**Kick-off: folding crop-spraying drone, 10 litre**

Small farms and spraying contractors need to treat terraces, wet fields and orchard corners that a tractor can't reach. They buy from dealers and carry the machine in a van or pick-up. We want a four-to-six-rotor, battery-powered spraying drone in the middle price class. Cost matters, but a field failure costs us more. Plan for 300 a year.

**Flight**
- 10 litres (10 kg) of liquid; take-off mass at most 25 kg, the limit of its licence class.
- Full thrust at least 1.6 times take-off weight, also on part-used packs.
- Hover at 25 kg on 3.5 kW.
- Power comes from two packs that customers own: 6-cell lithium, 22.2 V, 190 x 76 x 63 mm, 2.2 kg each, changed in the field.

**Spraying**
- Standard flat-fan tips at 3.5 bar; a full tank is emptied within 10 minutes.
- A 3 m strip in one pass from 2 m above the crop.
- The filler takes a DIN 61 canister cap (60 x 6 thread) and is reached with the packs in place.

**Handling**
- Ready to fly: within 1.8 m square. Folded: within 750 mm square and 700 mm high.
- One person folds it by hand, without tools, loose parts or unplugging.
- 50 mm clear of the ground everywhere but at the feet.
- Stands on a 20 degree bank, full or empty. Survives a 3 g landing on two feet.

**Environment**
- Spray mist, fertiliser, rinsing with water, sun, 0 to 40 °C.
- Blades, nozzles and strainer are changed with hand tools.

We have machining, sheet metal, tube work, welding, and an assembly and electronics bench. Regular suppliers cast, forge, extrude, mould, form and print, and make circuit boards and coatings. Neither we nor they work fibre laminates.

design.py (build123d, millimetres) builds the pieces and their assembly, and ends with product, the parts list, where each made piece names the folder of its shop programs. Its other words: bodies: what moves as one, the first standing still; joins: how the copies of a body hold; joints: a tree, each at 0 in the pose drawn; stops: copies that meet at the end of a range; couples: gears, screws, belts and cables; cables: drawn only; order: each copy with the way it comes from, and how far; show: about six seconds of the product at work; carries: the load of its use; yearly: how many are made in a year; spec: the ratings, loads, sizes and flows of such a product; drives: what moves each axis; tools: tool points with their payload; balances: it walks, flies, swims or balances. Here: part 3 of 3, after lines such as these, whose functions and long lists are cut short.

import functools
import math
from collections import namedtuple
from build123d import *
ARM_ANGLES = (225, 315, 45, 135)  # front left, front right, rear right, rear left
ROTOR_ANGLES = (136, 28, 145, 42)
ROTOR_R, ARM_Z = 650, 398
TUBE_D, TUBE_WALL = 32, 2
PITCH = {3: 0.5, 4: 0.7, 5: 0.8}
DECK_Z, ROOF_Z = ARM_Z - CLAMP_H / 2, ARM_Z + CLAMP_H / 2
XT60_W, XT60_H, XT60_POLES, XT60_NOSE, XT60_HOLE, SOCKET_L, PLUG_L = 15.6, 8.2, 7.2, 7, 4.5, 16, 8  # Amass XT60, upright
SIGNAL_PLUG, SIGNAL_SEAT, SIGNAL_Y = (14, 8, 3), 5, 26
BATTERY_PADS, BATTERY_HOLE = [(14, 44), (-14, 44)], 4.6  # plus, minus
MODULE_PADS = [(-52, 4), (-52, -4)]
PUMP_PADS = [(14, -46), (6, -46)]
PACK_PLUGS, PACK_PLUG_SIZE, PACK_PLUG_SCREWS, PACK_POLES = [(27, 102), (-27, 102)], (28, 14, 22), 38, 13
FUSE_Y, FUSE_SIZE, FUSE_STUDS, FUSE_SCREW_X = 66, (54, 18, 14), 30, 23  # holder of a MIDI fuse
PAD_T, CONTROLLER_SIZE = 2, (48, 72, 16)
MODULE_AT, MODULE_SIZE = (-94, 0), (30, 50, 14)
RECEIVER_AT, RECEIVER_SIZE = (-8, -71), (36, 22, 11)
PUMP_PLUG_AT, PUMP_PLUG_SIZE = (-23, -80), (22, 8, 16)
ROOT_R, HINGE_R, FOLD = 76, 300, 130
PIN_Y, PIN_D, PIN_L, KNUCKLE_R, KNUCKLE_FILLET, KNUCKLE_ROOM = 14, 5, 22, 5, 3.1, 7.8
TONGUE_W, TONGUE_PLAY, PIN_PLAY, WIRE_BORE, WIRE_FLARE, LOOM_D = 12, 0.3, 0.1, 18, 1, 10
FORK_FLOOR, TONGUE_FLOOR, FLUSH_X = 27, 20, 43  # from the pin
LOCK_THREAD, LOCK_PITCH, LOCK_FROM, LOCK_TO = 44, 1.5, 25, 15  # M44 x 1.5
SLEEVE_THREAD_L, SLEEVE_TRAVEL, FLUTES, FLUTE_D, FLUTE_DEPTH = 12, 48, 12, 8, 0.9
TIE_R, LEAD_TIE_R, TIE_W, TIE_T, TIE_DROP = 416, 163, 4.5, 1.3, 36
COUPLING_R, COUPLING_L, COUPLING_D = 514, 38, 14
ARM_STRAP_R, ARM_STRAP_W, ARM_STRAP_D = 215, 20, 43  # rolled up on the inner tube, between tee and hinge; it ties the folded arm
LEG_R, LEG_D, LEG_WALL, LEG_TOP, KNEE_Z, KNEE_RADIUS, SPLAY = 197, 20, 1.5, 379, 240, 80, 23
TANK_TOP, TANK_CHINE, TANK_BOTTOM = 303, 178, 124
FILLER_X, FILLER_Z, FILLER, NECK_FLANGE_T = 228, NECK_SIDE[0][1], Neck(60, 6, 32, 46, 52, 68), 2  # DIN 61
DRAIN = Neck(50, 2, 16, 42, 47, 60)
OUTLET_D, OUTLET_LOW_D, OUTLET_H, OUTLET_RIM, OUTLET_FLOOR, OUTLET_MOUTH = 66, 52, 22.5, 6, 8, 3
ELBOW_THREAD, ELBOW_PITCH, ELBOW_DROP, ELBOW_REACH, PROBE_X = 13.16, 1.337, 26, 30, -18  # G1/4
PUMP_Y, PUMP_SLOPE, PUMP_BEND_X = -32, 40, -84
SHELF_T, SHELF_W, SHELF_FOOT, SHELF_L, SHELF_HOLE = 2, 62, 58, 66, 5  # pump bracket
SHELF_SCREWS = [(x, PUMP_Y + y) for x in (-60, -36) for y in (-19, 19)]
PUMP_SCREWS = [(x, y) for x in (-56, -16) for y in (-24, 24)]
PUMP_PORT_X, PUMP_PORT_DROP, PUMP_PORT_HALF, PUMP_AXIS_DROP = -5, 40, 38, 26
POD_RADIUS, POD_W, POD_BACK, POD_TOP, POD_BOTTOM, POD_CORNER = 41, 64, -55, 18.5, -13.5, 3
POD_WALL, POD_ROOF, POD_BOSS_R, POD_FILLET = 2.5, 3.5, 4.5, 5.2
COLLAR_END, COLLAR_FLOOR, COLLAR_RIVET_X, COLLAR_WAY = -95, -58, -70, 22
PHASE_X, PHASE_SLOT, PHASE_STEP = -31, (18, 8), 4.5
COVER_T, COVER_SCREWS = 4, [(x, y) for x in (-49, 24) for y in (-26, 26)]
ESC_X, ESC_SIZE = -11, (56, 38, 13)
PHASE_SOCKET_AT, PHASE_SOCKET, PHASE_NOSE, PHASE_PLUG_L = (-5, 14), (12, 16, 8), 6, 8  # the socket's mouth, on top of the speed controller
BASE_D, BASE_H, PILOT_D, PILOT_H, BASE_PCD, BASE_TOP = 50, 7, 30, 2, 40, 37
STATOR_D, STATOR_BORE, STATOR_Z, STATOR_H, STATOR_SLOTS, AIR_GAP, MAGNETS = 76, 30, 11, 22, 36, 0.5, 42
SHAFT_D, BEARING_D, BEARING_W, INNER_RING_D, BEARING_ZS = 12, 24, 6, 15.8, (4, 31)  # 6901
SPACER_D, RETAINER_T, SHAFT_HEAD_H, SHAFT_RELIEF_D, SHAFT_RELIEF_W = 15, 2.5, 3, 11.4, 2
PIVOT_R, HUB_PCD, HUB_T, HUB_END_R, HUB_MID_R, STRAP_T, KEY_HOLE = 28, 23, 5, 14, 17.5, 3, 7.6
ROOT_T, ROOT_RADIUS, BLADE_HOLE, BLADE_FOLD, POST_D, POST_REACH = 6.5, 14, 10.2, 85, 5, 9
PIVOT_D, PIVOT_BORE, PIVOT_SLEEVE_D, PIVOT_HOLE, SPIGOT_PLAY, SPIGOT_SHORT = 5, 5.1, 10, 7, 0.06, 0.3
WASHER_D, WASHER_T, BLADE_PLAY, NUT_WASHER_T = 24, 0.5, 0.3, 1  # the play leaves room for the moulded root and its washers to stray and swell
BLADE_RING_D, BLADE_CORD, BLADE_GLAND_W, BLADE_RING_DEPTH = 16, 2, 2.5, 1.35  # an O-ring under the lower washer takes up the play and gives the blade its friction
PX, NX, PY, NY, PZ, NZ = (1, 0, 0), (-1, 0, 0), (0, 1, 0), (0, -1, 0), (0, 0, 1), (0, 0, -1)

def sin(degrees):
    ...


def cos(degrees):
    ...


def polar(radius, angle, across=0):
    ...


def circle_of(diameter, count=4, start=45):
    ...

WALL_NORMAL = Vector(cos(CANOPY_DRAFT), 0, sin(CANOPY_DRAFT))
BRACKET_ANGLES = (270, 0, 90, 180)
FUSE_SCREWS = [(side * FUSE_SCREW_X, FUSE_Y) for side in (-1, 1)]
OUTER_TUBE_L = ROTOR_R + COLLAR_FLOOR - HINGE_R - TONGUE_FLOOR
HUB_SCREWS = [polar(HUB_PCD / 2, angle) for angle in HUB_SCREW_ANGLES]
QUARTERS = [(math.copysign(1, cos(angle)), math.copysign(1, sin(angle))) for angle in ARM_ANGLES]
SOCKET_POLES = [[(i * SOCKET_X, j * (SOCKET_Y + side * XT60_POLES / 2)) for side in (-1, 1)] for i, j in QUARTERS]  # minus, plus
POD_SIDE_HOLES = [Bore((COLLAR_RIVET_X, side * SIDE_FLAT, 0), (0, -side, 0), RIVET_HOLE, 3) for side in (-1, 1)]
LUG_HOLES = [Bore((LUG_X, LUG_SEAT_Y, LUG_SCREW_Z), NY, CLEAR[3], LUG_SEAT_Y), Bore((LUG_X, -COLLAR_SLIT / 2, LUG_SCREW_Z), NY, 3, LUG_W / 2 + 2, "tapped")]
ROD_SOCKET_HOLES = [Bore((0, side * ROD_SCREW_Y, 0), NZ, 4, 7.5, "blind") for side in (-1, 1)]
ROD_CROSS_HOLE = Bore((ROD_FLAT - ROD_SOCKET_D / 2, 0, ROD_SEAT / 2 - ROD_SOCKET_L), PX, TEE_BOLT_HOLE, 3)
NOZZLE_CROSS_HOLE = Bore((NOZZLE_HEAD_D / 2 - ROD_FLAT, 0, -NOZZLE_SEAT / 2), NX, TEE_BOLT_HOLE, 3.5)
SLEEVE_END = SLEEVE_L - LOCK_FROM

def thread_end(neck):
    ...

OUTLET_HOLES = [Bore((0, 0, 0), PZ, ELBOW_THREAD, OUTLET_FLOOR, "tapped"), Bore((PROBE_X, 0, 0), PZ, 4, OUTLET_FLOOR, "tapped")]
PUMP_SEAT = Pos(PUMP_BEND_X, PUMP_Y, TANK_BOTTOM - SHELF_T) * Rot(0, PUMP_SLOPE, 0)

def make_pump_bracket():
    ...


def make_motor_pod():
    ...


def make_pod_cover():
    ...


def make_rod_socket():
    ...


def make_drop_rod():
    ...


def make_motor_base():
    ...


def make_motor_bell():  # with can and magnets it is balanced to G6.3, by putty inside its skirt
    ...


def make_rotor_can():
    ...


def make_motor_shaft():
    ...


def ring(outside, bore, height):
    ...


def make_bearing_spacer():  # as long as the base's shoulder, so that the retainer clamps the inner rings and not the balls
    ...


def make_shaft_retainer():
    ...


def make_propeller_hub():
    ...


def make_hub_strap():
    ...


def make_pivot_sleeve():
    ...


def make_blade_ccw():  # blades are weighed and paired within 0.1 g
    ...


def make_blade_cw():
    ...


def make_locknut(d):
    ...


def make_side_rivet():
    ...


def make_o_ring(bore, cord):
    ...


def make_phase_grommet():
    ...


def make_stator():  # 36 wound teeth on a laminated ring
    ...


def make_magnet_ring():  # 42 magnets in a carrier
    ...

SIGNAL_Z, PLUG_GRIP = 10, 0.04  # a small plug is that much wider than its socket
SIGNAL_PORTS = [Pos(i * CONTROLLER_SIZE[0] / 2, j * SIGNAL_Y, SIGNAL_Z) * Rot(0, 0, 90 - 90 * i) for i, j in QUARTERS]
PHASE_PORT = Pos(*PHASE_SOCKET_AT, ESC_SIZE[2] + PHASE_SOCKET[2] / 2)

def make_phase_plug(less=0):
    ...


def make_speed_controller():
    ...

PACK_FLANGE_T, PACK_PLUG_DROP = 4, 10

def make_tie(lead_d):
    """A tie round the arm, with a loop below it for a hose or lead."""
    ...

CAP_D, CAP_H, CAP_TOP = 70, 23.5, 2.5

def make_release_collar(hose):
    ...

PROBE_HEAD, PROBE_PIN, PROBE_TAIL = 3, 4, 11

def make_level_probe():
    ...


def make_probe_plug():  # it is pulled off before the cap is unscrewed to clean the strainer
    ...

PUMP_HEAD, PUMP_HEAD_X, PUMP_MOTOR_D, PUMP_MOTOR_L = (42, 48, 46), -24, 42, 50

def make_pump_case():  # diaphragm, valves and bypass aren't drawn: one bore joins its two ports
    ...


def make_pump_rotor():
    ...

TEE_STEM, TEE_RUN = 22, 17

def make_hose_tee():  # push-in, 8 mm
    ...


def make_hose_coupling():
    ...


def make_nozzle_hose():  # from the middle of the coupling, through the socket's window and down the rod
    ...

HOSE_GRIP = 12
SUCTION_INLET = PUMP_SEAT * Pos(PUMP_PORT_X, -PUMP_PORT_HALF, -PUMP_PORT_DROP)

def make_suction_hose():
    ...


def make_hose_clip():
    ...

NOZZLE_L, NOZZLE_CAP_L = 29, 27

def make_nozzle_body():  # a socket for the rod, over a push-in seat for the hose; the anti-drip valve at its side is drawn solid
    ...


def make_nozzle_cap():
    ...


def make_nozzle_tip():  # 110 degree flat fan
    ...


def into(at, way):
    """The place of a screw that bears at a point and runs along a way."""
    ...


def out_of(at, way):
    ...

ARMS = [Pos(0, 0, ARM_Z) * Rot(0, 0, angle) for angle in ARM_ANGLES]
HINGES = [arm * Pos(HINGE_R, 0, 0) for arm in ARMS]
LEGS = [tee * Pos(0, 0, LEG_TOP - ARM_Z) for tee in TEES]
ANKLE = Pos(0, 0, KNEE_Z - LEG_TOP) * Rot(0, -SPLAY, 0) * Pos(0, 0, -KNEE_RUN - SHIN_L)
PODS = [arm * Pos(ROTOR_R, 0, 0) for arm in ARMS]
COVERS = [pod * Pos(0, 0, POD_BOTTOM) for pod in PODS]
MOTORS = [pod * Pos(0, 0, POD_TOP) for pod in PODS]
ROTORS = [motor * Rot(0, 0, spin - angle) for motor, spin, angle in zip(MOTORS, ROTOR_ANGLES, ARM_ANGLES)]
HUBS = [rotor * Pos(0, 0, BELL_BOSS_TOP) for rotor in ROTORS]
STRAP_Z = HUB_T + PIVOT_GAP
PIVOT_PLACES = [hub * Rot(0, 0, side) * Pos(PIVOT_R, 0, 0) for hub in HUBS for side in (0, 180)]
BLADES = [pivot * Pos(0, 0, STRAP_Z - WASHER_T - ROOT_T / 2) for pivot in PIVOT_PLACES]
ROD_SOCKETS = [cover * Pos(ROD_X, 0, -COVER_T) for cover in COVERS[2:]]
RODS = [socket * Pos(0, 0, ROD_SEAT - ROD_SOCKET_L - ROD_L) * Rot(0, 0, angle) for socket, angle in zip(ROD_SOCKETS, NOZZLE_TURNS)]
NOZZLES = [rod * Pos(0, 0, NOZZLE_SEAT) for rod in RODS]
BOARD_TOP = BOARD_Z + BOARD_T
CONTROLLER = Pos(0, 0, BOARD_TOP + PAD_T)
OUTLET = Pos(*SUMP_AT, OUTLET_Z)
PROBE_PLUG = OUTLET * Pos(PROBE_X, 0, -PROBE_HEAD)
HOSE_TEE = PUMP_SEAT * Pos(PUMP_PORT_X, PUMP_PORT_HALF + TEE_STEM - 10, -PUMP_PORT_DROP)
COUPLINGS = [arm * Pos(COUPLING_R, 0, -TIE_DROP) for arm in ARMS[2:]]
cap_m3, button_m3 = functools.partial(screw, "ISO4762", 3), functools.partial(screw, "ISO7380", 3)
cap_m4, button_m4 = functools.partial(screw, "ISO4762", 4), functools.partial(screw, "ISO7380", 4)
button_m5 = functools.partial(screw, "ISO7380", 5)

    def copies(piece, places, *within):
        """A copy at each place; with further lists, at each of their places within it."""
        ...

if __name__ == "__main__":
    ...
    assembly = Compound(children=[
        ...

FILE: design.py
        OUTLET * Pos(OUTLET_HOLES[1].at) * make_level_probe(),  # Level probe-1
        PROBE_PLUG * make_probe_plug(),  # Probe plug-1
        Pos(PUMP_BEND_X, PUMP_Y, TANK_BOTTOM - SHELF_T) * make_pump_bracket(),  # Pump bracket-1
        *copies(button_m4(8), [into((x, y, TANK_BOTTOM - SHELF_T), PZ) for x, y in SHELF_SCREWS]),  # Pump bracket screw
        PUMP_SEAT * make_pump_case(),  # Pump case-1
        PUMP_SEAT * make_pump_rotor(),  # Pump rotor-1
        *copies(button_m4(8), [PUMP_SEAT * into((x, y, SHELF_T), NZ) for x, y in PUMP_SCREWS]),  # Pump screw
        Pos() * make_suction_hose(),  # Suction hose-1
        SUCTION_INLET * Pos(0, HOSE_GRIP / 2, 0) * make_hose_clip(),  # Hose clip-1
        HOSE_TEE * make_hose_tee(),  # Hose tee-1
        *copies(make_release_collar(8), [HOSE_TEE * out_of(Vector(way) * TEE_RUN, way) for way in (NX, PY)]),  # Tee collar
        *copies(make_nozzle_hose(), PODS[2:]),  # Nozzle hose
        *copies(make_hose_coupling(), COUPLINGS),  # Hose coupling
        *copies(make_release_collar(8), COUPLINGS, [out_of((0, 0, 0), NX)]),  # Coupling collar
        *copies(make_tie(8), ARMS[2:], [Pos(TIE_R, 0, 0)]),  # Hose tie
        ARMS[0] * Pos(LEAD_TIE_R, 0, 0) * make_tie(8),  # Lead tie-1
        *copies(ring(ARM_STRAP_D, TUBE_D, ARM_STRAP_W), ARMS, [out_of((ARM_STRAP_R, 0, 0), PX)]),  # Arm strap
        *copies(make_motor_pod(), PODS),  # Motor pod
        *copies(make_phase_grommet(), MOTORS, [Pos(PHASE_X, 0, 0)]),  # Phase grommet
        *copies(make_side_rivet(), PODS, [into(h.at, h.way) for h in POD_SIDE_HOLES]),  # Collar rivet
        *copies(cap_m3(12), PODS, [into(LUG_HOLES[0].at, NY)]),  # Collar pinch screw
        *copies(make_pod_cover(), COVERS),  # Pod cover
        *copies(cap_m3(10), COVERS, [into((x, y, -COVER_T), PZ) for x, y in COVER_SCREWS]),  # Cover screw
        *copies(make_speed_controller(), COVERS),  # Speed controller
        *copies(make_phase_plug(), COVERS, [PHASE_PORT]),  # Phase plug
        *copies(make_rod_socket(), ROD_SOCKETS),  # Rod socket
        *copies(button_m4(10), ROD_SOCKETS, [into((0, h.at[1], COVER_T), NZ) for h in ROD_SOCKET_HOLES]),  # Socket screw
        *copies(make_drop_rod(), RODS),  # Drop rod
        *copies(button_m4(6), ROD_SOCKETS, [into(ROD_CROSS_HOLE.at, PX)]),  # Rod screw
        *copies(button_m4(6), NOZZLES, [into(NOZZLE_CROSS_HOLE.at, NX)]),  # Nozzle screw
        *copies(make_nozzle_body(), NOZZLES),  # Nozzle body
        *copies(make_nozzle_cap(), NOZZLES, [Pos(0, 0, -NOZZLE_L)]),  # Nozzle cap
        *copies(make_nozzle_tip(), NOZZLES, [Pos(0, 0, -NOZZLE_L)]),  # Nozzle tip
        *copies(make_motor_base(), MOTORS),  # Motor base
        *copies(cap_m4(10), MOTORS, [into((x, y, -POD_ROOF), PZ) for x, y in circle_of(BASE_PCD)]),  # Motor screw
        *copies(make_stator(), MOTORS),  # Stator
        *copies(ring(BEARING_D, INNER_RING_D, BEARING_W), MOTORS, [Pos(0, 0, z) for z in BEARING_ZS]),  # Bearing outer ring
        *copies(ring(INNER_RING_D, SHAFT_D, BEARING_W), MOTORS, [Pos(0, 0, z) for z in BEARING_ZS]),  # Bearing inner ring
        *copies(make_bearing_spacer(), ROTORS, [Pos(0, 0, BEARING_ZS[0] + BEARING_W)]),  # Bearing spacer
        *copies(make_motor_shaft(), ROTORS),  # Motor shaft
        *copies(make_motor_bell(), ROTORS),  # Motor bell
        *copies(make_rotor_can(), ROTORS),  # Rotor can
        *copies(make_magnet_ring(), ROTORS),  # Magnet ring
        *copies(make_shaft_retainer(), ROTORS, [Pos(0, 0, BEARING_ZS[0] - RETAINER_T)]),  # Shaft retainer
        *copies(button_m5(10), ROTORS, [into((0, 0, BEARING_ZS[0] - RETAINER_T), PZ)]),  # Retainer screw
        *copies(make_propeller_hub(), HUBS),  # Propeller hub
        *copies(cap_m4(12), HUBS, [into((x, y, HUB_T), NZ) for x, y in HUB_SCREWS]),  # Hub screw
        *copies(make_hub_strap(), HUBS, [Pos(0, 0, STRAP_Z)]),  # Hub strap
        *copies(make_pivot_sleeve(), PIVOT_PLACES, [Pos(0, 0, HUB_T)]),  # Pivot sleeve
        *copies(make_o_ring(BLADE_RING_D, BLADE_CORD), PIVOT_PLACES, [Pos(0, 0, HUB_T - BLADE_RING_DEPTH + BLADE_CORD / 2)]),  # Blade ring
        *copies(make_blade_ccw(), BLADES[0:2] + BLADES[4:6]),  # Blade CCW
        *copies(make_blade_cw(), BLADES[2:4] + BLADES[6:8]),  # Blade CW
        *copies(ring(WASHER_D, BLADE_HOLE, WASHER_T), PIVOT_PLACES, [Pos(0, 0, HUB_T + BLADE_PLAY), Pos(0, 0, STRAP_Z - WASHER_T)]),  # Blade washer
        *copies(button_m5(25), PIVOT_PLACES, [Pos(0, 0, STRAP_Z + STRAP_T)]),  # Pivot bolt
        *copies(ring(10, 5.3, NUT_WASHER_T), PIVOT_PLACES, [Pos(0, 0, -NUT_WASHER_T)]),  # Pivot washer
        *copies(make_locknut(PIVOT_D), PIVOT_PLACES, [out_of((0, 0, -NUT_WASHER_T), NZ)]),  # Pivot nut
    ])


# ================================================================ the product
def names(piece, k=0, each=1):
    """The names of the k-th set of a piece's copies, each to a set."""
    return [f"{piece}-{k * each + i + 1}" for i in range(each)]


def one(piece, k=0):
    return f"{piece}-{k + 1}"


def spot(place, *point):
    return [round(v, 3) for v in (place * Pos(*point)).position]


def way_of(place, way):
    return [round(v, 6) for v in (place * Pos(way)).position - place.position]


def put(copies, way=PZ, travel=40, place=Pos(), **more):
    return {"put": [copies] if isinstance(copies, str) else copies, "from": way_of(place, way), "travel": travel, **more}


def first(copy):
    return {"put": [copy]}


def made(folder, material, finish, **more):
    return {"folder": folder, "material": material, "finish": finish, **more}


def unit(name, finish, material, grams, **more):
    return {"bought": name, "finish": finish, "material": material, "grams": grams, **more}


def thread(male, d, pitch, start, end):
    return {"male": male, "d": d, "pitch": pitch, "from": list(start), "to": list(end)}


ALLOY, SHEET, NYLON, STAINLESS = "aluminium 6061-T6", "aluminium 5052-H32", "PA6-GF30", "stainless steel 304"
BLACK, SATIN, PLASTIC, WHITE = "#1c1c1e anodised aluminium", "#2b2b2d anodised aluminium", "#1a1a1b plastic", "#e4e7f0 plastic"
RED, DARK, HOSE = "red rubber", "black rubber", "#c9cde6 plastic"
BLACK_STEEL, BRIGHT_STEEL = "blackened steel", "stainless steel"
PUMP = "diaphragm pump with brushless motor, controller and 4.5 bar bypass, 44 V 60 W, 5 L/min"
NOZZLE = "spray nozzle 110-015 with 18 mm socket, push-in inlet, anti-drip valve and quick cap"
ANTENNA, ELBOW, FITTING = "GNSS receiver with compass 5 V", "push-in elbow G1/4 with face seal, for 12 mm hose", "push-in coupling for 8 mm hose"
MOTOR_KIT, XT60 = "frameless outrunner motor 7622, 36 slots 42 poles, 120 rpm/V, 44 V 1850 W, 48 A, 65 A peak", "XT60 connector pair 60 A"

PIECES = {
    "Lower plate": made("lower_plate", ALLOY, BLACK),
    "Upper plate": made("upper_plate", ALLOY, BLACK),
    "Root clamp": made("root_clamp", ALLOY, BLACK),
    "Canopy bracket": made("canopy_bracket", ALLOY, "aluminium"),
    "Canopy": made("canopy", "ABS", "#b9babd paint"),
    "Distribution board": made("distribution_board", "FR4", "black plastic"),
    "Mast foot": made("mast_foot", ALLOY, BLACK),
    "Mast": made("mast", "aluminium 7075-T6", BLACK),
    "Inner tube": made("inner_tube", ALLOY, SATIN),
    "Outer tube": made("outer_tube", ALLOY, SATIN),
    "Hinge fork": made("hinge_fork", ALLOY, BLACK, threads=[thread(True, LOCK_THREAD, LOCK_PITCH, (-LOCK_TO, 0, 0), (-LOCK_FROM, 0, 0))]),
    "Hinge tongue": made("hinge_tongue", ALLOY, BLACK),
    "Lock sleeve": made("lock_sleeve", ALLOY, SATIN, threads=[thread(False, LOCK_THREAD, LOCK_PITCH, (-LOCK_FROM, 0, 0), (SLEEVE_THREAD_L - LOCK_FROM, 0, 0))]),
    "Leg tee": made("leg_tee", ALLOY, BLACK),
    "Leg": made("leg", ALLOY, BLACK),
    "Tank clamp": made("tank_clamp", ALLOY, "aluminium"),
    "Tank": made("tank", "HDPE", WHITE),  # a UV-stabilised grade
    "Filler neck": made("filler_neck", "HDPE", WHITE, threads=[thread(True, FILLER.d, FILLER.pitch, (0, 0, FILLER.length), (0, 0, thread_end(FILLER)))]),
    "Drain neck": made("drain_neck", "HDPE", WHITE, threads=[thread(True, DRAIN.d, DRAIN.pitch, (0, 0, DRAIN.length), (0, 0, thread_end(DRAIN)))]),
    "Outlet cap": made("outlet_cap", "acetal (POM)", WHITE, threads=[thread(False, DRAIN.d, DRAIN.pitch, (0, 0, OUTLET_H - OUTLET_MOUTH), (0, 0, OUTLET_FLOOR + 3))]),
    "Battery tray": made("battery_tray", SHEET, BLACK),
    "Pump bracket": made("pump_bracket", SHEET, BLACK),
    "Motor pod": made("motor_pod", ALLOY, BLACK),
    "Pod cover": made("pod_cover", ALLOY, BLACK),
    "Rod socket": made("rod_socket", ALLOY, BLACK),
    "Drop rod": made("drop_rod", ALLOY, BLACK),
    "Motor base": made("motor_base", ALLOY, BLACK),
    "Motor bell": made("motor_bell", ALLOY, BLACK),
    "Rotor can": made("rotor_can", "mild steel S235", "#1c1c1e paint"),
    "Motor shaft": made("motor_shaft", "stainless steel 420", BRIGHT_STEEL),
    "Bearing spacer": made("bearing_spacer", "stainless steel 303", BRIGHT_STEEL),
    "Shaft retainer": made("shaft_retainer", "stainless steel 303", BRIGHT_STEEL),
    "Propeller hub": made("propeller_hub", ALLOY, BLACK),
    "Hub strap": made("hub_strap", ALLOY, BLACK),
    "Pivot sleeve": made("pivot_sleeve", "stainless steel 303", BRIGHT_STEEL),
    "Blade CCW": made("blade_ccw", NYLON, "#2e2e31 plastic"),
    "Blade CW": made("blade_cw", NYLON, "#2e2e31 plastic"),
    # The spray wets every screw, so the black ones are stainless too.
    **{name: {"bought": size, "finish": BLACK_STEEL, "material": STAINLESS} for name, size in {
        "Clamp foot screw": "ISO7380 M3x8", "Clamp top screw": "ISO4762 M3x10", "Clamp pinch screw": "ISO4762 M3x30", "Bracket screw": "ISO4762 M3x10",
        "Board screw": "ISO7380 M3x8", "Plug screw": "ISO7380 M3x6", "Mast screw": "ISO4762 M4x10", "Mast set screw": "ISO4026 M3x4",
        "Fuse screw": "ISO7380 M3x8", "Tank clamp screw": "ISO4762 M4x14", "Tank bolt": "ISO7380 M5x25", "Pump bracket screw": "ISO7380 M4x8", "Pump screw": "ISO7380 M4x8",
        "Collar pinch screw": "ISO4762 M3x12", "Cover screw": "ISO4762 M3x10", "Motor screw": "ISO4762 M4x10", "Locating screw": "ISO4762 M4x12",
        "Socket screw": "ISO7380 M4x10", "Rod screw": "ISO7380 M4x6", "Nozzle screw": "ISO7380 M4x6", "Leg bolt": "ISO7380 M4x30", "Leg nut": "ISO10511 M4",
        "Retainer screw": "ISO7380 M5x10", "Hub screw": "ISO4762 M4x12", "Pivot washer": "ISO7089 M5", "Pivot nut": "ISO7040 M5"}.items()},
    **{name: {"bought": size, "finish": BRIGHT_STEEL, "material": STAINLESS} for name, size in {
        "Canopy screw": "ISO7380 M4x10", "Tray screw": "ISO7380 M4x12", "Pivot bolt": "ISO7380 M5x25", "Hinge pin": "ISO2338 5x22", "Standoff": "STANDOFF M3x10"}.items()},

    **{name: unit("blind rivet ISO 15983 4 x 8, dome head", BRIGHT_STEEL, STAINLESS, 1, set=True) for name in ("Tee rivet", "Collar rivet")},
    "Hinge rivet": unit("blind rivet ISO 15984 3.2 x 8, countersunk", BLACK_STEEL, STAINLESS, 0.5, set=True),
    "Tray washer": unit("large washer ISO 7093, 4.3 x 12 x 1", BRIGHT_STEEL, STAINLESS, 0.8),
    "Tank washer": unit("large washer ISO 7093, 5.3 x 15 x 1.2", BLACK_STEEL, STAINLESS, 1.5),
    "Ear sleeve": unit("round spacer 8 x 5.3 x 16", "aluminium", ALLOY, 1),
    "Tray spacer": unit("round spacer 14 x 4.3 x 3", "aluminium", ALLOY, 1),
    "Grip pad": unit("self-adhesive anti-slip pad 160 x 40 x 1", DARK, "rubber EPDM", 7),
    "Battery strap": unit("hook-and-loop webbing strap 25 x 700 with buckle", "#1a1a1b fabric", "fabric", 18),
    "Sleeve ring": {"bought": "ORING 35x1.5", "material": "rubber NBR"},
    "Blade ring": {"bought": "ORING 16x2", "material": "rubber NBR"},
    "Tube grommet": unit("open grommet for a 28 mm bore", DARK, "rubber EPDM", 2),
    "Phase grommet": unit("oval grommet 18 x 8", DARK, "silicone", 0.5),
    "Tank insert": {"bought": "INSERT M4x8"},
    "Blade washer": unit("nylon thrust washer 10.2 x 24 x 0.5", PLASTIC, "PA6", 0.2),
    "Bearing outer ring": {"bought": "BEARING 6901"},
    "Bearing inner ring": {"bought": "BEARING 6901"},
    "Stator": unit(MOTOR_KIT, "copper", "copper", 370),
    "Magnet ring": unit(MOTOR_KIT, "nickel", "steel", 95),
    "Speed controller": unit("potted speed controller 44 V 80 A, supply limited to 55 A, with thermal tape", "#a3231c plastic", "aluminium", 78),
    "Phase plug": unit("three-pole plug with 4 mm bullet contacts, 70 A", "#e3a81f plastic", "PA6", 5),
    "Signal plug": unit("three-pin servo plug, bedded in silicone", PLASTIC, "PA6", 0.5),
    "Motor socket": unit(XT60, "#e3a81f plastic", "PA6", 4),
    "Motor plug": unit(XT60, "#e3a81f plastic", "PA6", 4),
    "Controller pad": unit("damping foam tape 2 mm", "grey foam", "foam", 2),
    "Flight controller": unit("sealed flight controller with inertial unit and membrane-vented barometer 5 V 5 W", BLACK, "aluminium", 87),
    "Power module": unit("sealed power module 44 V to 5 V 3 A, on foam tape", BLACK, "aluminium", 41),
    "Receiver": unit("sealed radio receiver 2.4 GHz 5 V, on foam tape", PLASTIC, "ABS", 15),
    "Battery plug": unit("anti-spark panel plug QS9 with brass inserts, 160 A, 300 A peak", "#e3a81f plastic", "PA6", 28,
                         threads=[thread(False, 3, PITCH[3], (x, 0, 0), (x, 0, PACK_FLANGE_T)) for x in (-PACK_PLUG_SCREWS / 2, PACK_PLUG_SCREWS / 2)]),
    "Main fuse": unit("MIDI fuse 200 A 58 V in its holder", PLASTIC, "PA6", 40, threads=[thread(False, 3, PITCH[3], (x, 0, 0), (x, 0, 7)) for x, _ in FUSE_SCREWS]),
    "Pump connector": unit("MR60 three-pole connector pair, on foam tape", "#d88a1e plastic", "PA6", 9),
    "Antenna base": unit(ANTENNA, PLASTIC, "ABS", 35),
    "Antenna dome": unit(ANTENNA, "white plastic", "ABS", 10),
    "Foot plug": unit("ribbed tube plug for 20 x 1.5 tube", "black rubber", "rubber", 4),
    "Hose tie": unit("cable tie with hose loop", PLASTIC, "PA6", 1),
    "Lead tie": unit("cable tie with lead loop", PLASTIC, "PA6", 1),
    "Arm strap": unit("hook-and-loop strap with eye 20 x 400", "#1a1a1b fabric", "fabric", 5),
    "Filler cap": unit("vented canister cap DIN 61 with liner", PLASTIC, "PP", 24, threads=[thread(False, FILLER.d, FILLER.pitch, (0, 0, 0), (0, 0, CAP_TOP - CAP_H))]),
    "Strainer": unit("gasket strainer 47 mm, 50 mesh", "black rubber", "rubber FKM", 4),
    "Outlet elbow": unit(ELBOW, PLASTIC, "PBT", 30, threads=[thread(True, ELBOW_THREAD, ELBOW_PITCH, (0, 0, 0), (0, 0, OUTLET_FLOOR))]),
    "Elbow collar": unit(ELBOW, "#1c35c8 plastic", "acetal (POM)", 1),
    "Level probe": unit("liquid level probe M4 with face seal, 5 V", PLASTIC, STAINLESS, 1, threads=[thread(True, 4, PITCH[4], (0, 0, 0), (0, 0, OUTLET_FLOOR))]),
    "Probe plug": unit("sealed angled sensor plug", PLASTIC, "PA6", 1),
    "Pump case": unit(PUMP, PLASTIC, NYLON, 318, threads=[thread(False, 4, PITCH[4], (x, y, 0), (x, y, -7)) for x, y in PUMP_SCREWS]),
    "Pump rotor": unit(PUMP, BLACK_STEEL, "steel", 70),
    "Suction hose": unit("polyurethane hose 12 x 8", HOSE, "TPU", 28, tube=12),
    "Nozzle hose": unit("polyurethane hose 8 x 5, 10 bar", HOSE, "TPU", 13, tube=8),
    "Hose clip": unit("ear clip for 12 mm hose", BLACK_STEEL, STAINLESS, 2),
    "Hose tee": unit("push-in tee for 8 mm hose", PLASTIC, "PBT", 12),
    "Tee collar": unit("push-in tee for 8 mm hose", "#1c35c8 plastic", "acetal (POM)", 1),
    "Hose coupling": unit(FITTING, PLASTIC, "PBT", 7),
    "Coupling collar": unit(FITTING, "#1c35c8 plastic", "acetal (POM)", 1),
    "Nozzle body": unit(NOZZLE, PLASTIC, "PP", 32),
    "Nozzle cap": unit(NOZZLE, "#12a37c plastic", "PP", 7),
    "Nozzle tip": unit(NOZZLE, "#b9a83a plastic", "acetal (POM)", 2),
}

BODIES = {"frame": [], "pump shaft": ["Pump rotor-1"], "filler cap": ["Filler cap-1"]}
# Every screw in metal is set with medium thread locker; only the one that carries a rotor is listed as a join
JOINS = [
    *[[standoff, "Lower plate-1", "press"] for standoff in names("Standoff", 0, 4)],  # self-clinching; head and undercut aren't drawn
    *[[socket, "Distribution board-1", "solder"] for socket in names("Motor socket", 0, 4)],
    *[[insert, "Tank-1", "press"] for insert in names("Tank insert", 0, 8)],
    *[[module, "Lower plate-1", "glue"] for module in ("Power module-1", "Receiver-1", "Pump connector-1")],  # foam tape
    ["Controller pad-1", "Distribution board-1", "glue"], ["Flight controller-1", "Controller pad-1", "glue"],  # the pad is self-adhesive
    ["Suction hose-1", "Outlet elbow-1", "press"], ["Hose tee-1", "Pump case-1", "press"],  # a push-in fitting's collet and O-ring
    ["Suction hose-1", "Pump case-1", "press"], ["Hose clip-1", "Suction hose-1", "crimp"],  # over a barb that is drawn plain
    ["Filler neck-1", "Tank-1", "weld"], ["Drain neck-1", "Tank-1", "weld"],  # spin welds
    *[[pad, "Battery tray-1", "glue"] for pad in names("Grip pad", 0, 2)], *[[strap, "Battery tray-1", "tie"] for strap in names("Battery strap", 0, 2)],
    *[[plug, "Flight controller-1", "press"] for plug in names("Signal plug", 0, 4)], ["Probe plug-1", "Level probe-1", "press"],  # the grip of their contacts
    ["Antenna base-1", "Mast-1", "glue"], ["Lead tie-1", "Inner tube-1", "tie"],
]
JOINTS = [
    {"name": "pump", "type": "hinge", "on": "frame", "moves": "pump shaft", "at": spot(PUMP_SEAT, PUMP_HEAD_X, 0, -PUMP_AXIS_DROP), "axis": way_of(PUMP_SEAT, PX)},
    {"name": "filler cap", "type": "screw", "on": "frame", "moves": "filler cap", "at": [FILLER_X, 0, FILLER_Z + FILLER.length], "axis": list(PZ),
     "pitch": FILLER.pitch, "range": [0, 1440], "comes_out": True},
]
STOPS, COUPLES = [], []
DRIVES = [{"joint": "pump", "by": ["Pump case-1", "Pump rotor-1"], "rated": 0.12, "peak": 0.25, "speed": 21000}]
UNLOCKED = SLEEVE_TRAVEL / LOCK_PITCH * 360
STOWED, ARM_STEPS, PROPELLER_STEPS = {}, [], []

for k, label in enumerate(("front left", "front right", "rear right", "rear left")):
    arm, sleeve, rotor, fold = (f"{label} {part}" for part in ("arm", "sleeve", "rotor", "fold"))
    axis, rear = ARMS[k], k - 2
    blades = names("Blade CW" if k % 2 else "Blade CCW", k // 2, 2)
    fork_rivet, tongue_rivet = names("Hinge rivet", k, 2)
    inner_rings, outer_rings = names("Bearing inner ring", k, 2), names("Bearing outer ring", k, 2)
    sprayer = [*[one(piece, rear) for piece in ("Rod socket", "Rod screw", "Drop rod", "Nozzle screw", "Nozzle body", "Nozzle cap", "Nozzle tip",
                                                "Hose tie", "Nozzle hose", "Hose coupling", "Coupling collar")], *names("Socket screw", rear, 2)] if rear >= 0 else []
    BODIES[arm] = [*[one(piece, k) for piece in ("Hinge tongue", "Sleeve ring", "Outer tube", "Motor pod", "Phase grommet", "Phase plug",
                                                 "Collar pinch screw", "Pod cover", "Speed controller", "Motor base", "Stator")],
                   tongue_rivet, *names("Collar rivet", k, 2), *names("Cover screw", k, 4), *names("Motor screw", k, 4), *outer_rings, *sprayer]
    BODIES[sleeve] = [one("Lock sleeve", k)]
    BODIES[rotor] = [*[one(piece, k) for piece in ("Motor shaft", "Motor bell", "Rotor can", "Magnet ring", "Bearing spacer", "Shaft retainer",
                                                   "Retainer screw", "Propeller hub", "Hub strap")],
                     *inner_rings, *names("Hub screw", k, 4), *names("Blade washer", k, 4),
                     *[copy for piece in ("Pivot sleeve", "Blade ring", "Pivot bolt", "Pivot washer", "Pivot nut") for copy in names(piece, k, 2)]]
    JOINS += [
        *[[clamp, one("Inner tube", k), "clamp"] for clamp in names("Root clamp", k, 2)],
        *[[one(a, k), one(b, k), how] for a, b, how in (
            ("Hinge fork", "Inner tube", "glue"), ("Hinge tongue", "Outer tube", "glue"), ("Leg tee", "Inner tube", "glue"),
            ("Hinge pin", "Hinge fork", "press"), ("Phase plug", "Speed controller", "press"),
            ("Foot plug", "Leg", "press"), ("Tube grommet", "Inner tube", "press"), ("Phase grommet", "Motor pod", "press"),
            ("Arm strap", "Inner tube", "tie"),
            ("Tank clamp", "Leg", "clamp"), ("Motor pod", "Outer tube", "clamp"), ("Motor shaft", "Motor bell", "press"),
            ("Stator", "Motor base", "glue"), ("Rotor can", "Motor bell", "glue"), ("Magnet ring", "Rotor can", "glue"),
            ("Speed controller", "Pod cover", "glue"),  # thermal tape
            ("Retainer screw", "Motor shaft", "glue"))],  # thread locker
        *[[rivet, one("Inner tube", k), "stake"] for rivet in (fork_rivet, *names("Tee rivet", k, 2))],
        *[[rivet, one("Outer tube", k), "stake"] for rivet in (tongue_rivet, *names("Collar rivet", k, 2))],
        *[[outer, one("Motor base", k), "press"] for outer in outer_rings],  # with retaining compound
        *([[one("Hose tie", rear), one("Outer tube", k), "tie"]] if sprayer else []),
        *[[one("Nozzle hose", rear), one(fitting, rear), "press"] for fitting in ("Nozzle body", "Hose coupling") if sprayer],  # collets
    ]
    # To stow an arm, its hub is turned across it and both blades are swung back toward the body.
    across = (ARM_ANGLES[k] - ROTOR_ANGLES[k]) % 180 - 90
    swing = BLADE_FOLD * round(sin(ARM_ANGLES[k] + 180 - ROTOR_ANGLES[k] - across))
    stowed = {rotor: across, f"{label} blade 1": swing, f"{label} blade 2": -swing, f"{sleeve}.turn": UNLOCKED}
    STOWED.update(stowed)
    # The sleeve leaves its thread after seven turns and then slides freely, as far as the hose tie or, on a front arm, the pod;
    buffer, buffer_r = (one("Hose tie", rear), TIE_R - TIE_W / 2) if sprayer else (one("Motor pod", k), ROTOR_R + COLLAR_END)
    run = buffer_r - HINGE_R - SLEEVE_END
    JOINTS += [
        {"name": fold, "type": "hinge", "on": "frame", "moves": arm, "at": spot(HINGES[k], 0, PIN_Y, 0), "axis": list(PZ), "range": [0, FOLD], "after": stowed,
         "holds_by": [one("Lock sleeve", k), one("Hinge tongue", k)]},
        {"name": sleeve, "type": "turn-slide", "on": arm, "moves": sleeve, "at": spot(HINGES[k], 0, 0, 0), "axis": way_of(axis, PX),
         "range": {"slide": [0, run], "turn": [0, run / LOCK_PITCH * 360]}},
        {"name": rotor, "type": "hinge", "on": arm, "moves": rotor, "at": spot(MOTORS[k], 0, 0, STATOR_Z), "axis": list(PZ)},
    ]
    STOPS += [{"joint": fold, "at": end, "between": [one("Hinge fork", k), one("Hinge tongue", k)]} for end in (0, FOLD)]
    STOPS += [{"joint": f"{sleeve}.slide", "at": end, "between": [one("Lock sleeve", k), copy]} for end, copy in ((0, one("Hinge tongue", k)), (run, buffer))]
    COUPLES.append({"follows": f"{sleeve}.slide", "drive": f"{sleeve}.turn", "ratio": LOCK_PITCH / 360, "between": [one("Lock sleeve", k), one("Hinge fork", k)]})
    # At this speed a rotor lifts 117 N with 4.2 N m, and asks 54 A at 41 V: 1.8 times the take-off weight, down to a part-used pack.
    DRIVES.append({"joint": rotor, "by": [one("Stator", k), one("Magnet ring", k)], "rated": 3.7, "peak": 5, "speed": 26600})
    for i, copy in enumerate(blades):
        name = f"{label} blade {i + 1}"
        BODIES[name] = [copy]
        JOINTS.append({"name": name, "type": "hinge", "on": rotor, "moves": name, "at": spot(BLADES[2 * k + i], 0, 0, 0), "axis": list(PZ), "range": [-BLADE_FOLD, BLADE_FOLD],
                       "holds_by": [one("Blade washer", 4 * k + 2 * i + 1), copy]})
        STOPS += [{"joint": name, "at": end, "between": [copy, one("Propeller hub", k)]} for end in (-BLADE_FOLD, BLADE_FOLD)]

    side_rivets = lambda piece: [put(copy, way, 15, axis) for copy, way in zip(names(piece, k, 2), (NY, PY))]
    ARM_STEPS += [
        {"group": f"{label} bell", "steps": [first(one("Motor bell", k)), put(one("Motor shaft", k), PZ, 60), put(one("Rotor can", k), NZ), put(one("Magnet ring", k), NZ)]},
        {"group": f"{label} motor", "steps": [
            first(one("Motor base", k)), put([outer_rings[0], inner_rings[0]], NZ), put(one("Bearing spacer", k)), put([outer_rings[1], inner_rings[1]]), put(one("Stator", k)),
            put(f"@{label} bell", PZ, 50), put(one("Shaft retainer", k), NZ), put(one("Retainer screw", k), NZ)]},
        {"group": f"{label} cover", "steps": [
            first(one("Pod cover", k)), put(one("Speed controller", k)),
            *([put(one("Rod socket", rear), NZ), put(names("Socket screw", rear, 2))] if sprayer else []),
            put(one("Phase plug", k), PX, 15, axis)]},  # the cover is plugged to the motor's leads while it lies beside the pod
        {"group": f"{label} pod", "steps": [
            first(one("Motor pod", k)), put(one("Phase grommet", k)), put(f"@{label} motor"), put(names("Motor screw", k, 4), NZ, 50),
            put(f"@{label} cover", NZ), put(names("Cover screw", k, 4), NZ)]},
        {"group": arm, "steps": [
            first(one("Inner tube", k)), put(one("Tube grommet", k), NX, 20, axis), put(one("Leg tee", k), PX, 100, axis), *side_rivets("Tee rivet"),
            put(one("Arm strap", k), PX, 70, axis), put(one("Hinge fork", k), PX, 50, axis), put(fork_rivet, NZ),
            put(one("Hinge tongue", k), PX, 30, axis), put(one("Hinge pin", k)), put(one("Sleeve ring", k), PX, 50, axis),
            put(one("Outer tube", k), PX, 50, axis), put(tongue_rivet, NZ),
            put(one("Lock sleeve", k), PX, OUTER_TUBE_L + 60, axis), put(f"@{label} pod", PX, 50, axis), *side_rivets("Collar rivet"), put(one("Collar pinch screw", k), PY, 30, axis)]},
        put(f"@{arm}", PX, 70, axis), put(one("Locating screw", k), NY, 15, axis),
        put(one("Signal plug", k), PX, 8, SIGNAL_PORTS[k]), put(one("Motor plug", k), PZ, 15),
    ]
    washers = names("Blade washer", k, 4)
    PROPELLER_STEPS += [
        {"group": f"{label} propeller", "steps": [
            first(one("Propeller hub", k)), put(names("Blade ring", k, 2)), put(names("Pivot sleeve", k, 2)), put(washers[::2]), put(blades), put(washers[1::2]),
            put(one("Hub strap", k)), put(names("Pivot bolt", k, 2)), put(names("Pivot washer", k, 2), NZ), put(names("Pivot nut", k, 2), NZ)]},
        put(f"@{label} propeller"), put(names("Hub screw", k, 4)),
    ]


def bolt_leg(k):
    return [put(one("Leg bolt", k), PX, 35, ARMS[k]), put(one("Leg nut", k), NX, 10, ARMS[k])]


ORDER = [
    first("Lower plate-1"), put(names("Standoff", 0, 4), NZ), put(names("Root clamp", 0, 8)), put(names("Clamp foot screw", 0, 16), NZ),
    put(names("Battery plug", 0, 2)), put(names("Plug screw", 0, 4), NZ), put("Main fuse-1"), put(names("Fuse screw", 0, 2), NZ),
    {"group": "board", "steps": [first("Distribution board-1"), put(names("Motor socket", 0, 4))]}, put("@board"), put(names("Board screw", 0, 4)),
    put("Controller pad-1"), put("Flight controller-1"), put(["Power module-1", "Receiver-1"]), put("Pump connector-1", NZ),
    *ARM_STEPS, put("Mast foot-1"), put("Mast screw-1", NZ),
    {"group": "roof", "steps": [first("Upper plate-1"), put(names("Canopy bracket", 0, 4), NZ), put(names("Bracket screw", 0, 8))]},
    put("@roof"), put(names("Clamp top screw", 0, 8)), put(names("Clamp pinch screw", 0, 8), PZ, 50),
    {"group": "pump", "steps": [
        {"put": ["Pump case-1", "Pump rotor-1"]}, put("Pump bracket-1", PZ, 40, PUMP_SEAT), put(names("Pump screw", 0, 4), PZ, 30, PUMP_SEAT),
        put(["Hose tee-1", *names("Tee collar", 0, 2)], PY)]},
    {"group": "outlet", "steps": [first("Outlet cap-1"), put(["Outlet elbow-1", "Elbow collar-1"], NZ), put("Level probe-1", NZ), put("Strainer-1")]},
    {"group": "undercarriage", "steps": [
        first("Tank-1"), put("Filler neck-1"), put("Drain neck-1", NZ), put(names("Tank insert", 0, 4)), put(names("Tank insert", 1, 4), NZ),
        put(names("Tank clamp", 0, 4), NZ), put(names("Ear sleeve", 0, 4)), put(names("Tank washer", 0, 4)), put(names("Tank bolt", 0, 4)),
        put(names("Tray spacer", 0, 4)), put("Battery tray-1"), put(names("Tray washer", 0, 4)), put(names("Tray screw", 0, 4)),
        put(names("Grip pad", 0, 2)), {"put": names("Battery strap", 0, 2), "in_place": "threaded"},
        put("@pump", NZ, 60), put(names("Pump bracket screw", 0, 4), NZ), put("@outlet", NZ), put("Probe plug-1", NZ, 10), put("Filler cap-1"),
        {"group": "suction", "steps": [first("Suction hose-1"), put("Hose clip-1", PY, 15)]}, put("@suction", NY, 25),
        put("Leg-1", NZ, 130)]},
    # The legs go one by one through the slack tank clamps to the floors of their tees; the clamps are tightened last.
    put("@undercarriage", NZ, 60), *bolt_leg(0), *[step for k in range(1, 4) for step in (put(one("Leg", k), NZ, 130), *bolt_leg(k))],
    *[put(one("Tank clamp screw", k), PY, 20, ARMS[k]) for k in range(4)], *[put(one("Foot plug", k), NZ, 30, LEGS[k] * ANKLE) for k in range(4)],
    *[step for k in range(2) for step in (
        put(one("Drop rod", k), NZ), put(one("Rod screw", k), NX, 10, ROD_SOCKETS[k]), {"put": [one("Nozzle hose", k)], "in_place": "threaded"},
        put([one(piece, k) for piece in ("Nozzle body", "Nozzle cap", "Nozzle tip")], NZ), put(one("Nozzle screw", k), PX, 10, NOZZLES[k]),
        put([one("Hose coupling", k), one("Coupling collar", k)], NX, 25, ARMS[k + 2]))],
    {"put": [*names("Hose tie", 0, 2), "Lead tie-1"], "in_place": "tied"},
    put("Canopy-1", PZ, 70), *[put(one("Canopy screw", k), tuple(WALL_NORMAL), 15, Rot(0, 0, angle)) for k, angle in enumerate(BRACKET_ANGLES)],
    put("Mast-1"), put("Mast set screw-1", PX, 12), put(["Antenna base-1", "Antenna dome-1"]),
    *PROPELLER_STEPS,
]


def cable(d, finish, start, end, *runs):
    """A lead through runs of (body, place, points), which leaves along start and arrives along end."""
    stations = [(body, Vector(spot(place, *point))) for body, place, points in runs for point in points]
    steps = [b - a for (_, a), (_, b) in zip(stations, stations[1:])]
    middles = [a.normalized() * b.length + b.normalized() * a.length for a, b in zip(steps, steps[1:])]
    ways = [Vector(way_of(runs[0][1], start)), *middles, Vector(way_of(runs[-1][1], end))]
    return {"d": d, "finish": finish, "through": [[body, list(point), list(way.normalized())] for (body, point), way in zip(stations, ways)]}


def fixed(d, finish, start, end, *points):
    return cable(d, finish, start, end, ("frame", Pos(), points))


def arch(d, finish, a, b):
    """A hoop between two terminals that look up: two bends, with a straight between them if there is room."""
    level, top = Vector(b[0] - a[0], b[1] - a[1]), max(a[2], b[2])
    radius, way, up = min(level.length / 2, 3.4 * d), level.normalized(), Vector(PZ)
    stations = [(Vector(a), up)]
    for angle in (30, 60, 85, 95, 120, 150):
        foot = Vector(*a[:2], top) + way * radius if angle < 90 else Vector(*b[:2], top) - way * radius
        stations.append((foot + (up * sin(angle) - way * cos(angle)) * radius, up * cos(angle) + way * sin(angle)))
    return {"d": d, "finish": finish, "through": [["frame", list(point), list(heading)] for point, heading in [*stations, (Vector(b), -up)]]}


def over_and_in(pole, radius, arm):
    """A motor wire's way from its plug: an arch toward the arm's mouth, and a bend into the tube."""
    start, up = Vector(*pole, BOARD_TOP + SOCKET_L + PLUG_L), Vector(PZ)
    way, drop = (Vector(spot(arm, ROOT_R + 6, 0, 0)[:2]) - Vector(pole)).normalized(), start.Z - ARM_Z - 1
    hoop = [start + (way * (1 - cos(angle)) + up * sin(angle)) * radius for angle in range(0, 181, 30)]
    return [tuple(point) for point in (*hoop, *[hoop[-1] + (way * (1 - cos(angle)) - up * sin(angle)) * drop for angle in (30, 60, 90)])]


def phase_lead(y):
    """Down from the stator, and in a loop round the pod to its plug: the cover can be laid aside before it is unplugged."""
    level, bend, loop_x, loop_r = POD_BOTTOM + PHASE_PORT.position.Z, 11, 13, 15.5
    loop_y = PHASE_SOCKET_AT[1] - loop_r
    down = [(PHASE_X + bend * (1 - cos(angle)), y, level + bend * (1 - sin(angle))) for angle in (0, 30, 60, 90)]
    loop = [(loop_x + (loop_r - y) * sin(angle), loop_y - (loop_r - y) * cos(angle), level) for angle in range(0, 181, 30)]
    between = tuple((a + b) / 2 for a, b in zip(down[-1], loop[0]))
    return [(PHASE_X, y, POD_TOP + STATOR_Z - 2.5), *down, between, *loop, (PHASE_SOCKET_AT[0] + PHASE_PLUG_L, PHASE_SOCKET_AT[1] - y, level)]


def through_tie(across):
    return [spot(ARMS[0], LEAD_TIE_R + along, -across, -TIE_DROP) for along in (-8, 3)]


POLE_Z, POLE_X = DECK_Z - PACK_PLUG_DROP + PACK_PLUG_SIZE[2], PACK_POLES / 2
(RIGHT_PACK, PACK_Y), (LEFT_PACK, _) = PACK_PLUGS
CONTROLLER_X, CONTROLLER_Y, CONTROLLER_Z = CONTROLLER_SIZE[0] / 2, CONTROLLER_SIZE[1] / 2, BOARD_TOP + PAD_T + SIGNAL_Z
MODULE_X, RECEIVER_Y = MODULE_AT[0] + MODULE_SIZE[0] / 2, RECEIVER_AT[1] - RECEIVER_SIZE[1] / 2
PUMP_PLUG_IN, PUMP_PLUG_OUT = (PUMP_PLUG_AT[0] + side * PUMP_PLUG_SIZE[0] / 2 for side in (1, -1))
ESC_END, LOOM_FROM, LOOM_TO = ROTOR_R + ESC_X - ESC_SIZE[0] / 2, 110, ROTOR_R + COLLAR_FLOOR
# The loom lies in waves in the inner tube and in two turns in the outer: 35 mm of slack for the 25 that the fold draws out.
INNER_LOOM = [(LOOM_FROM, 0, 0), (150, 0, 6), (LEG_R, 0, -7), (245, 0, 4), (HINGE_R - FORK_FLOOR + 10, 0, 0)]
OUTER_LOOM = [(HINGE_R + TONGUE_FLOOR - 10, 0, 0), *[(355 + 24 * i, *polar(8, 90 + 90 * i)) for i in range(9)], (LOOM_TO, 0, 0)]

# Supply rails
#   44.4 V (50.4 full), 80 A in hover and 223 A at most: two 6S packs on the battery plugs, in series through a 200 A fuse, 8 AWG to the coated board.
#     Pulling a plug cuts every drive; the radio disarms them. The packs are the operator's, and the bay is drawn empty.
#   44.4 V, 55 A at most to each speed controller, which limits it: XT60 socket, two 12 AWG wires in a braided loom inside the arm.
#     Three phase wires and their plug give the stator 65 A while it speeds up. A motor has no fuse of its own: the craft can't fly on three.
#   44.4 V, 2 A to the pump's own controller: 5 A fuse, MR60 connector, three-core lead down the front left leg.
#   5 V, 3 A from the power module (2 A fuse) to the flight controller, which feeds receiver, antenna and level probe on their leads.
# Signals from the flight controller: a plug and a lead in each loom to its speed controller, one to the pump through the MR60.
# The motors have no brake or encoder; their controllers read the back voltage.
CABLES = [
    # Battery leads, and the link through the main fuse that puts the packs in series
    arch(6, RED, (RIGHT_PACK + POLE_X, PACK_Y, POLE_Z), (*BATTERY_PADS[0], BOARD_TOP)),
    arch(6, DARK, (LEFT_PACK - POLE_X, PACK_Y, POLE_Z), (*BATTERY_PADS[1], BOARD_TOP)),
    *[arch(6, RED, (side * (RIGHT_PACK - POLE_X), PACK_Y, POLE_Z), (side * FUSE_STUDS / 2, FUSE_Y, DECK_Z + FUSE_SIZE[2])) for side in (-1, 1)],
    # Board to power module, module to flight controller, and receiver to flight controller
    *[fixed(2, colour, PZ, NX, (x, y, BOARD_TOP), (x - 11, y, 399), (MODULE_X, y, 390)) for colour, (x, y) in zip((RED, DARK), MODULE_PADS)],
    fixed(3, DARK, PX, PX, (MODULE_X, -11, 390), (-65, -10, 398), (-48, -1, 404), (-CONTROLLER_X, 0, CONTROLLER_Z)),
    fixed(2, DARK, PZ, PY, (-12, -68, DECK_Z + RECEIVER_SIZE[2]), (-12, -57, 403), (-12, -CONTROLLER_Y, CONTROLLER_Z)),
    # The antenna's lead down the mast, and the receiver's two aerials
    fixed(3, DARK, NZ, NX, (124, 15, 585), (123, 15, 550), (113, 15, 478), (124, 13, 442), (129, 7, 415), (129, 4, 397),
          (115, 3, 383.5), (96, 2, 385), (54, 0, 403), (CONTROLLER_X, 0, CONTROLLER_Z)),
    fixed(1.5, "grey plastic", NY, (-0.1, -0.1, -1), (-22, RECEIVER_Y, 385), (-36, -103, 385), (-48, -120, 376), (-47, -131, 335), (-53, -147, 262)),
    fixed(1.5, "grey plastic", NY, (0.6, -0.1, -0.8), (-18, RECEIVER_Y, 385), (-33, -103, 385), (-42, -121, 374), (-13, -136, 331), (34, -150, 280)),
    # Supply and signal to the pump's connector, and its lead down the leg
    *[fixed(2, colour, PZ, NX, (x, y, BOARD_TOP), (x + 5, y - 11, 399), (x + 12, -76, 394), (x + 17, -92, 383), (x + 10, -90, z + 1),
            (0, PUMP_PLUG_AT[1], z), (PUMP_PLUG_IN, PUMP_PLUG_AT[1], z))
      for colour, (x, y), z in zip((RED, DARK), PUMP_PADS, (373, 369))],
    fixed(1.5, "#3a3f8f plastic", NY, NX, (20, -CONTROLLER_Y, CONTROLLER_Z), (27, -66, 398), (38, -94, 384), (38, -98, 368), (15, -84, 363), (PUMP_PLUG_IN, PUMP_PLUG_AT[1], 365)),
    fixed(4.5, DARK, NX, way_of(PUMP_SEAT, PY), (PUMP_PLUG_OUT, PUMP_PLUG_AT[1], 369), (-80, -87, 366), *through_tie(1.6), (-122, -128, 355), (-119, -143, 332),
          (-124, -151, 290), (-124, -146, 245), (-148, -118, 208), (-170, -122, 155), (-182, -112, 118), (-170, -88, 116),
          spot(PUMP_SEAT, -58, -PUMP_MOTOR_D / 2, -PUMP_AXIS_DROP)),
    # Level probe to flight controller
    fixed(3, DARK, NY, PX, (-20, -CONTROLLER_Y, CONTROLLER_Z), (-28, -62, 398), (-38, -88, 386), (-52, -100, 371), (-82, -97, 366),
          *through_tie(-2.3), (-118, -130, 355), (-114, -144, 331),
          (-120, -153, 290), (-120, -150, 225), (-117, -130, 160), (-97, -112, 104), (-45, -80, 60), (-14, -42, 73), spot(PROBE_PLUG, -PROBE_TAIL, 0, -PROBE_HEAD)),
]
for k, label in enumerate(("front left", "front right", "rear right", "rear left")):
    arm, axis = f"{label} arm", ARMS[k]
    hand = QUARTERS[k][0] * QUARTERS[k][1]
    # Supply and signal from their plugs into the loom, the loom through the fold, and its wires to the speed controller
    for colour, pole, radius, side in zip((DARK, RED), SOCKET_POLES[k], (18.5, 14), (-hand, hand)):
        CABLES.append(cable(4.4, colour, PZ, PX, ("frame", Pos(), over_and_in(pole, radius, axis)), ("frame", axis, [(LOOM_FROM, side * 2.2, 0.5)])))
        CABLES.append(cable(4.4, colour, PX, PX, (arm, axis, [(LOOM_TO, side * 2.2, 0.5), (ESC_END, side * 4, -4)])))
    CABLES.append(cable(2.5, "white plastic", PX, PX, ("frame", CONTROLLER * SIGNAL_PORTS[k], [(SIGNAL_PLUG[0] - SIGNAL_SEAT, 0, 0)]),
                        ("frame", axis, [(54, -hand * 7, 0), (ROOT_R - 4, 0, -4), (LOOM_FROM, 0, -3)])))
    CABLES.append(cable(LOOM_D, "black plastic", PX, PX, ("frame", axis, INNER_LOOM), (arm, axis, OUTER_LOOM)))
    CABLES.append(cable(2.5, "white plastic", PX, PX, (arm, axis, [(LOOM_TO, 0, -3), (ESC_END, 0, -7)])))
    for colour, y in ((RED, -PHASE_STEP), (DARK, 0), ("blue rubber", PHASE_STEP)):
        CABLES.append(cable(3.5, colour, NZ, NX, (arm, PODS[k], phase_lead(y))))
    if k >= 2:  # the spray hose from tee to coupling bends with the fold, so it stands among the cables
        behind, way = (1, PY) if k == 2 else (-1, NX)
        under_tank = [(-100, 96, 106), (-20, 132, 138), (75, 140, 170)] if k == 2 else [(-160, 34, 144), (-158, 86, 178), (-124, 140, 205)]
        CABLES.append(cable(8, HOSE, way, PX, ("frame", HOSE_TEE, [tuple(Vector(way) * (TEE_RUN + 4.5))]), ("frame", Pos(), under_tank),
                            ("frame", axis, [(192, behind * 24, -148), (191, behind * 24, -96), (202, behind * 23, -53), (238, behind * 10, -38), (HINGE_R - 10, 0, -45)]),
                            (arm, axis, [(370, 0, -39), (TIE_R - 10, 0, -TIE_DROP), (TIE_R + 10, 0, -TIE_DROP), (COUPLING_R - 4.5, 0, -TIE_DROP)])))

FOLDS = [joint["name"] for joint in JOINTS if joint["name"].endswith("fold")]
SPINS = {drive["joint"]: (-1) ** k * 2160 for k, drive in enumerate(DRIVES[1:])}

product = {
    "name": "Folding 10 L spraying quadcopter",
    "yearly": 300,
    "pieces": PIECES,
    "bodies": BODIES,
    "joins": JOINS,
    "joints": JOINTS,
    "stops": STOPS,
    "couples": COUPLES,
    "drives": DRIVES,
    "tools": [{"on": "Tank-1", "at": [0, 0, TANK_CHINE + 40], "payload_kg": 10}],  # the liquid
    "balances": True,  # it flies
    "cables": CABLES,
    "order": ORDER,
    "show": [
        {"move": STOWED, "seconds": 0.8},
        {"move": dict.fromkeys(FOLDS, FOLD), "seconds": 1},
        {"move": dict.fromkeys(FOLDS, 0), "seconds": 1},
        {"move": dict.fromkeys(STOWED, 0), "seconds": 0.8},
        {"move": {**SPINS, "pump": 2160}, "seconds": 3, "steady": True},
    ],
    "carries": [{"on": ["Tank-1"], "newtons": 100}, {"on": ["Battery tray-1"], "newtons": 45}],
    "spec": {
        "grams": 10000,
        "volts": 44.4,
        "watts": 3500,  # in hover at 25 kg
        "loads": [{"on": "Motor base-1", "newtons": 117, "way": list(PZ)}],  # full thrust, the same on each arm
        "flows": [  # the two hoses that join the first passage to the others are among the cables
            {"of": "water", "bar": 0.02, "in": [FILLER_X, 0, FILLER_Z + 10], "out": spot(HOSE_TEE, 0, TEE_RUN - 2, 0), "bore": 5},
            *[{"of": "water", "bar": 3.5, "in": spot(coupling, 3, 0, 0), "out": spot(nozzle, 0, 0, -NOZZLE_L - NOZZLE_CAP_L - 2), "bore": 1}
              for coupling, nozzle in zip(COUPLINGS, NOZZLES)],
        ],
    },
}
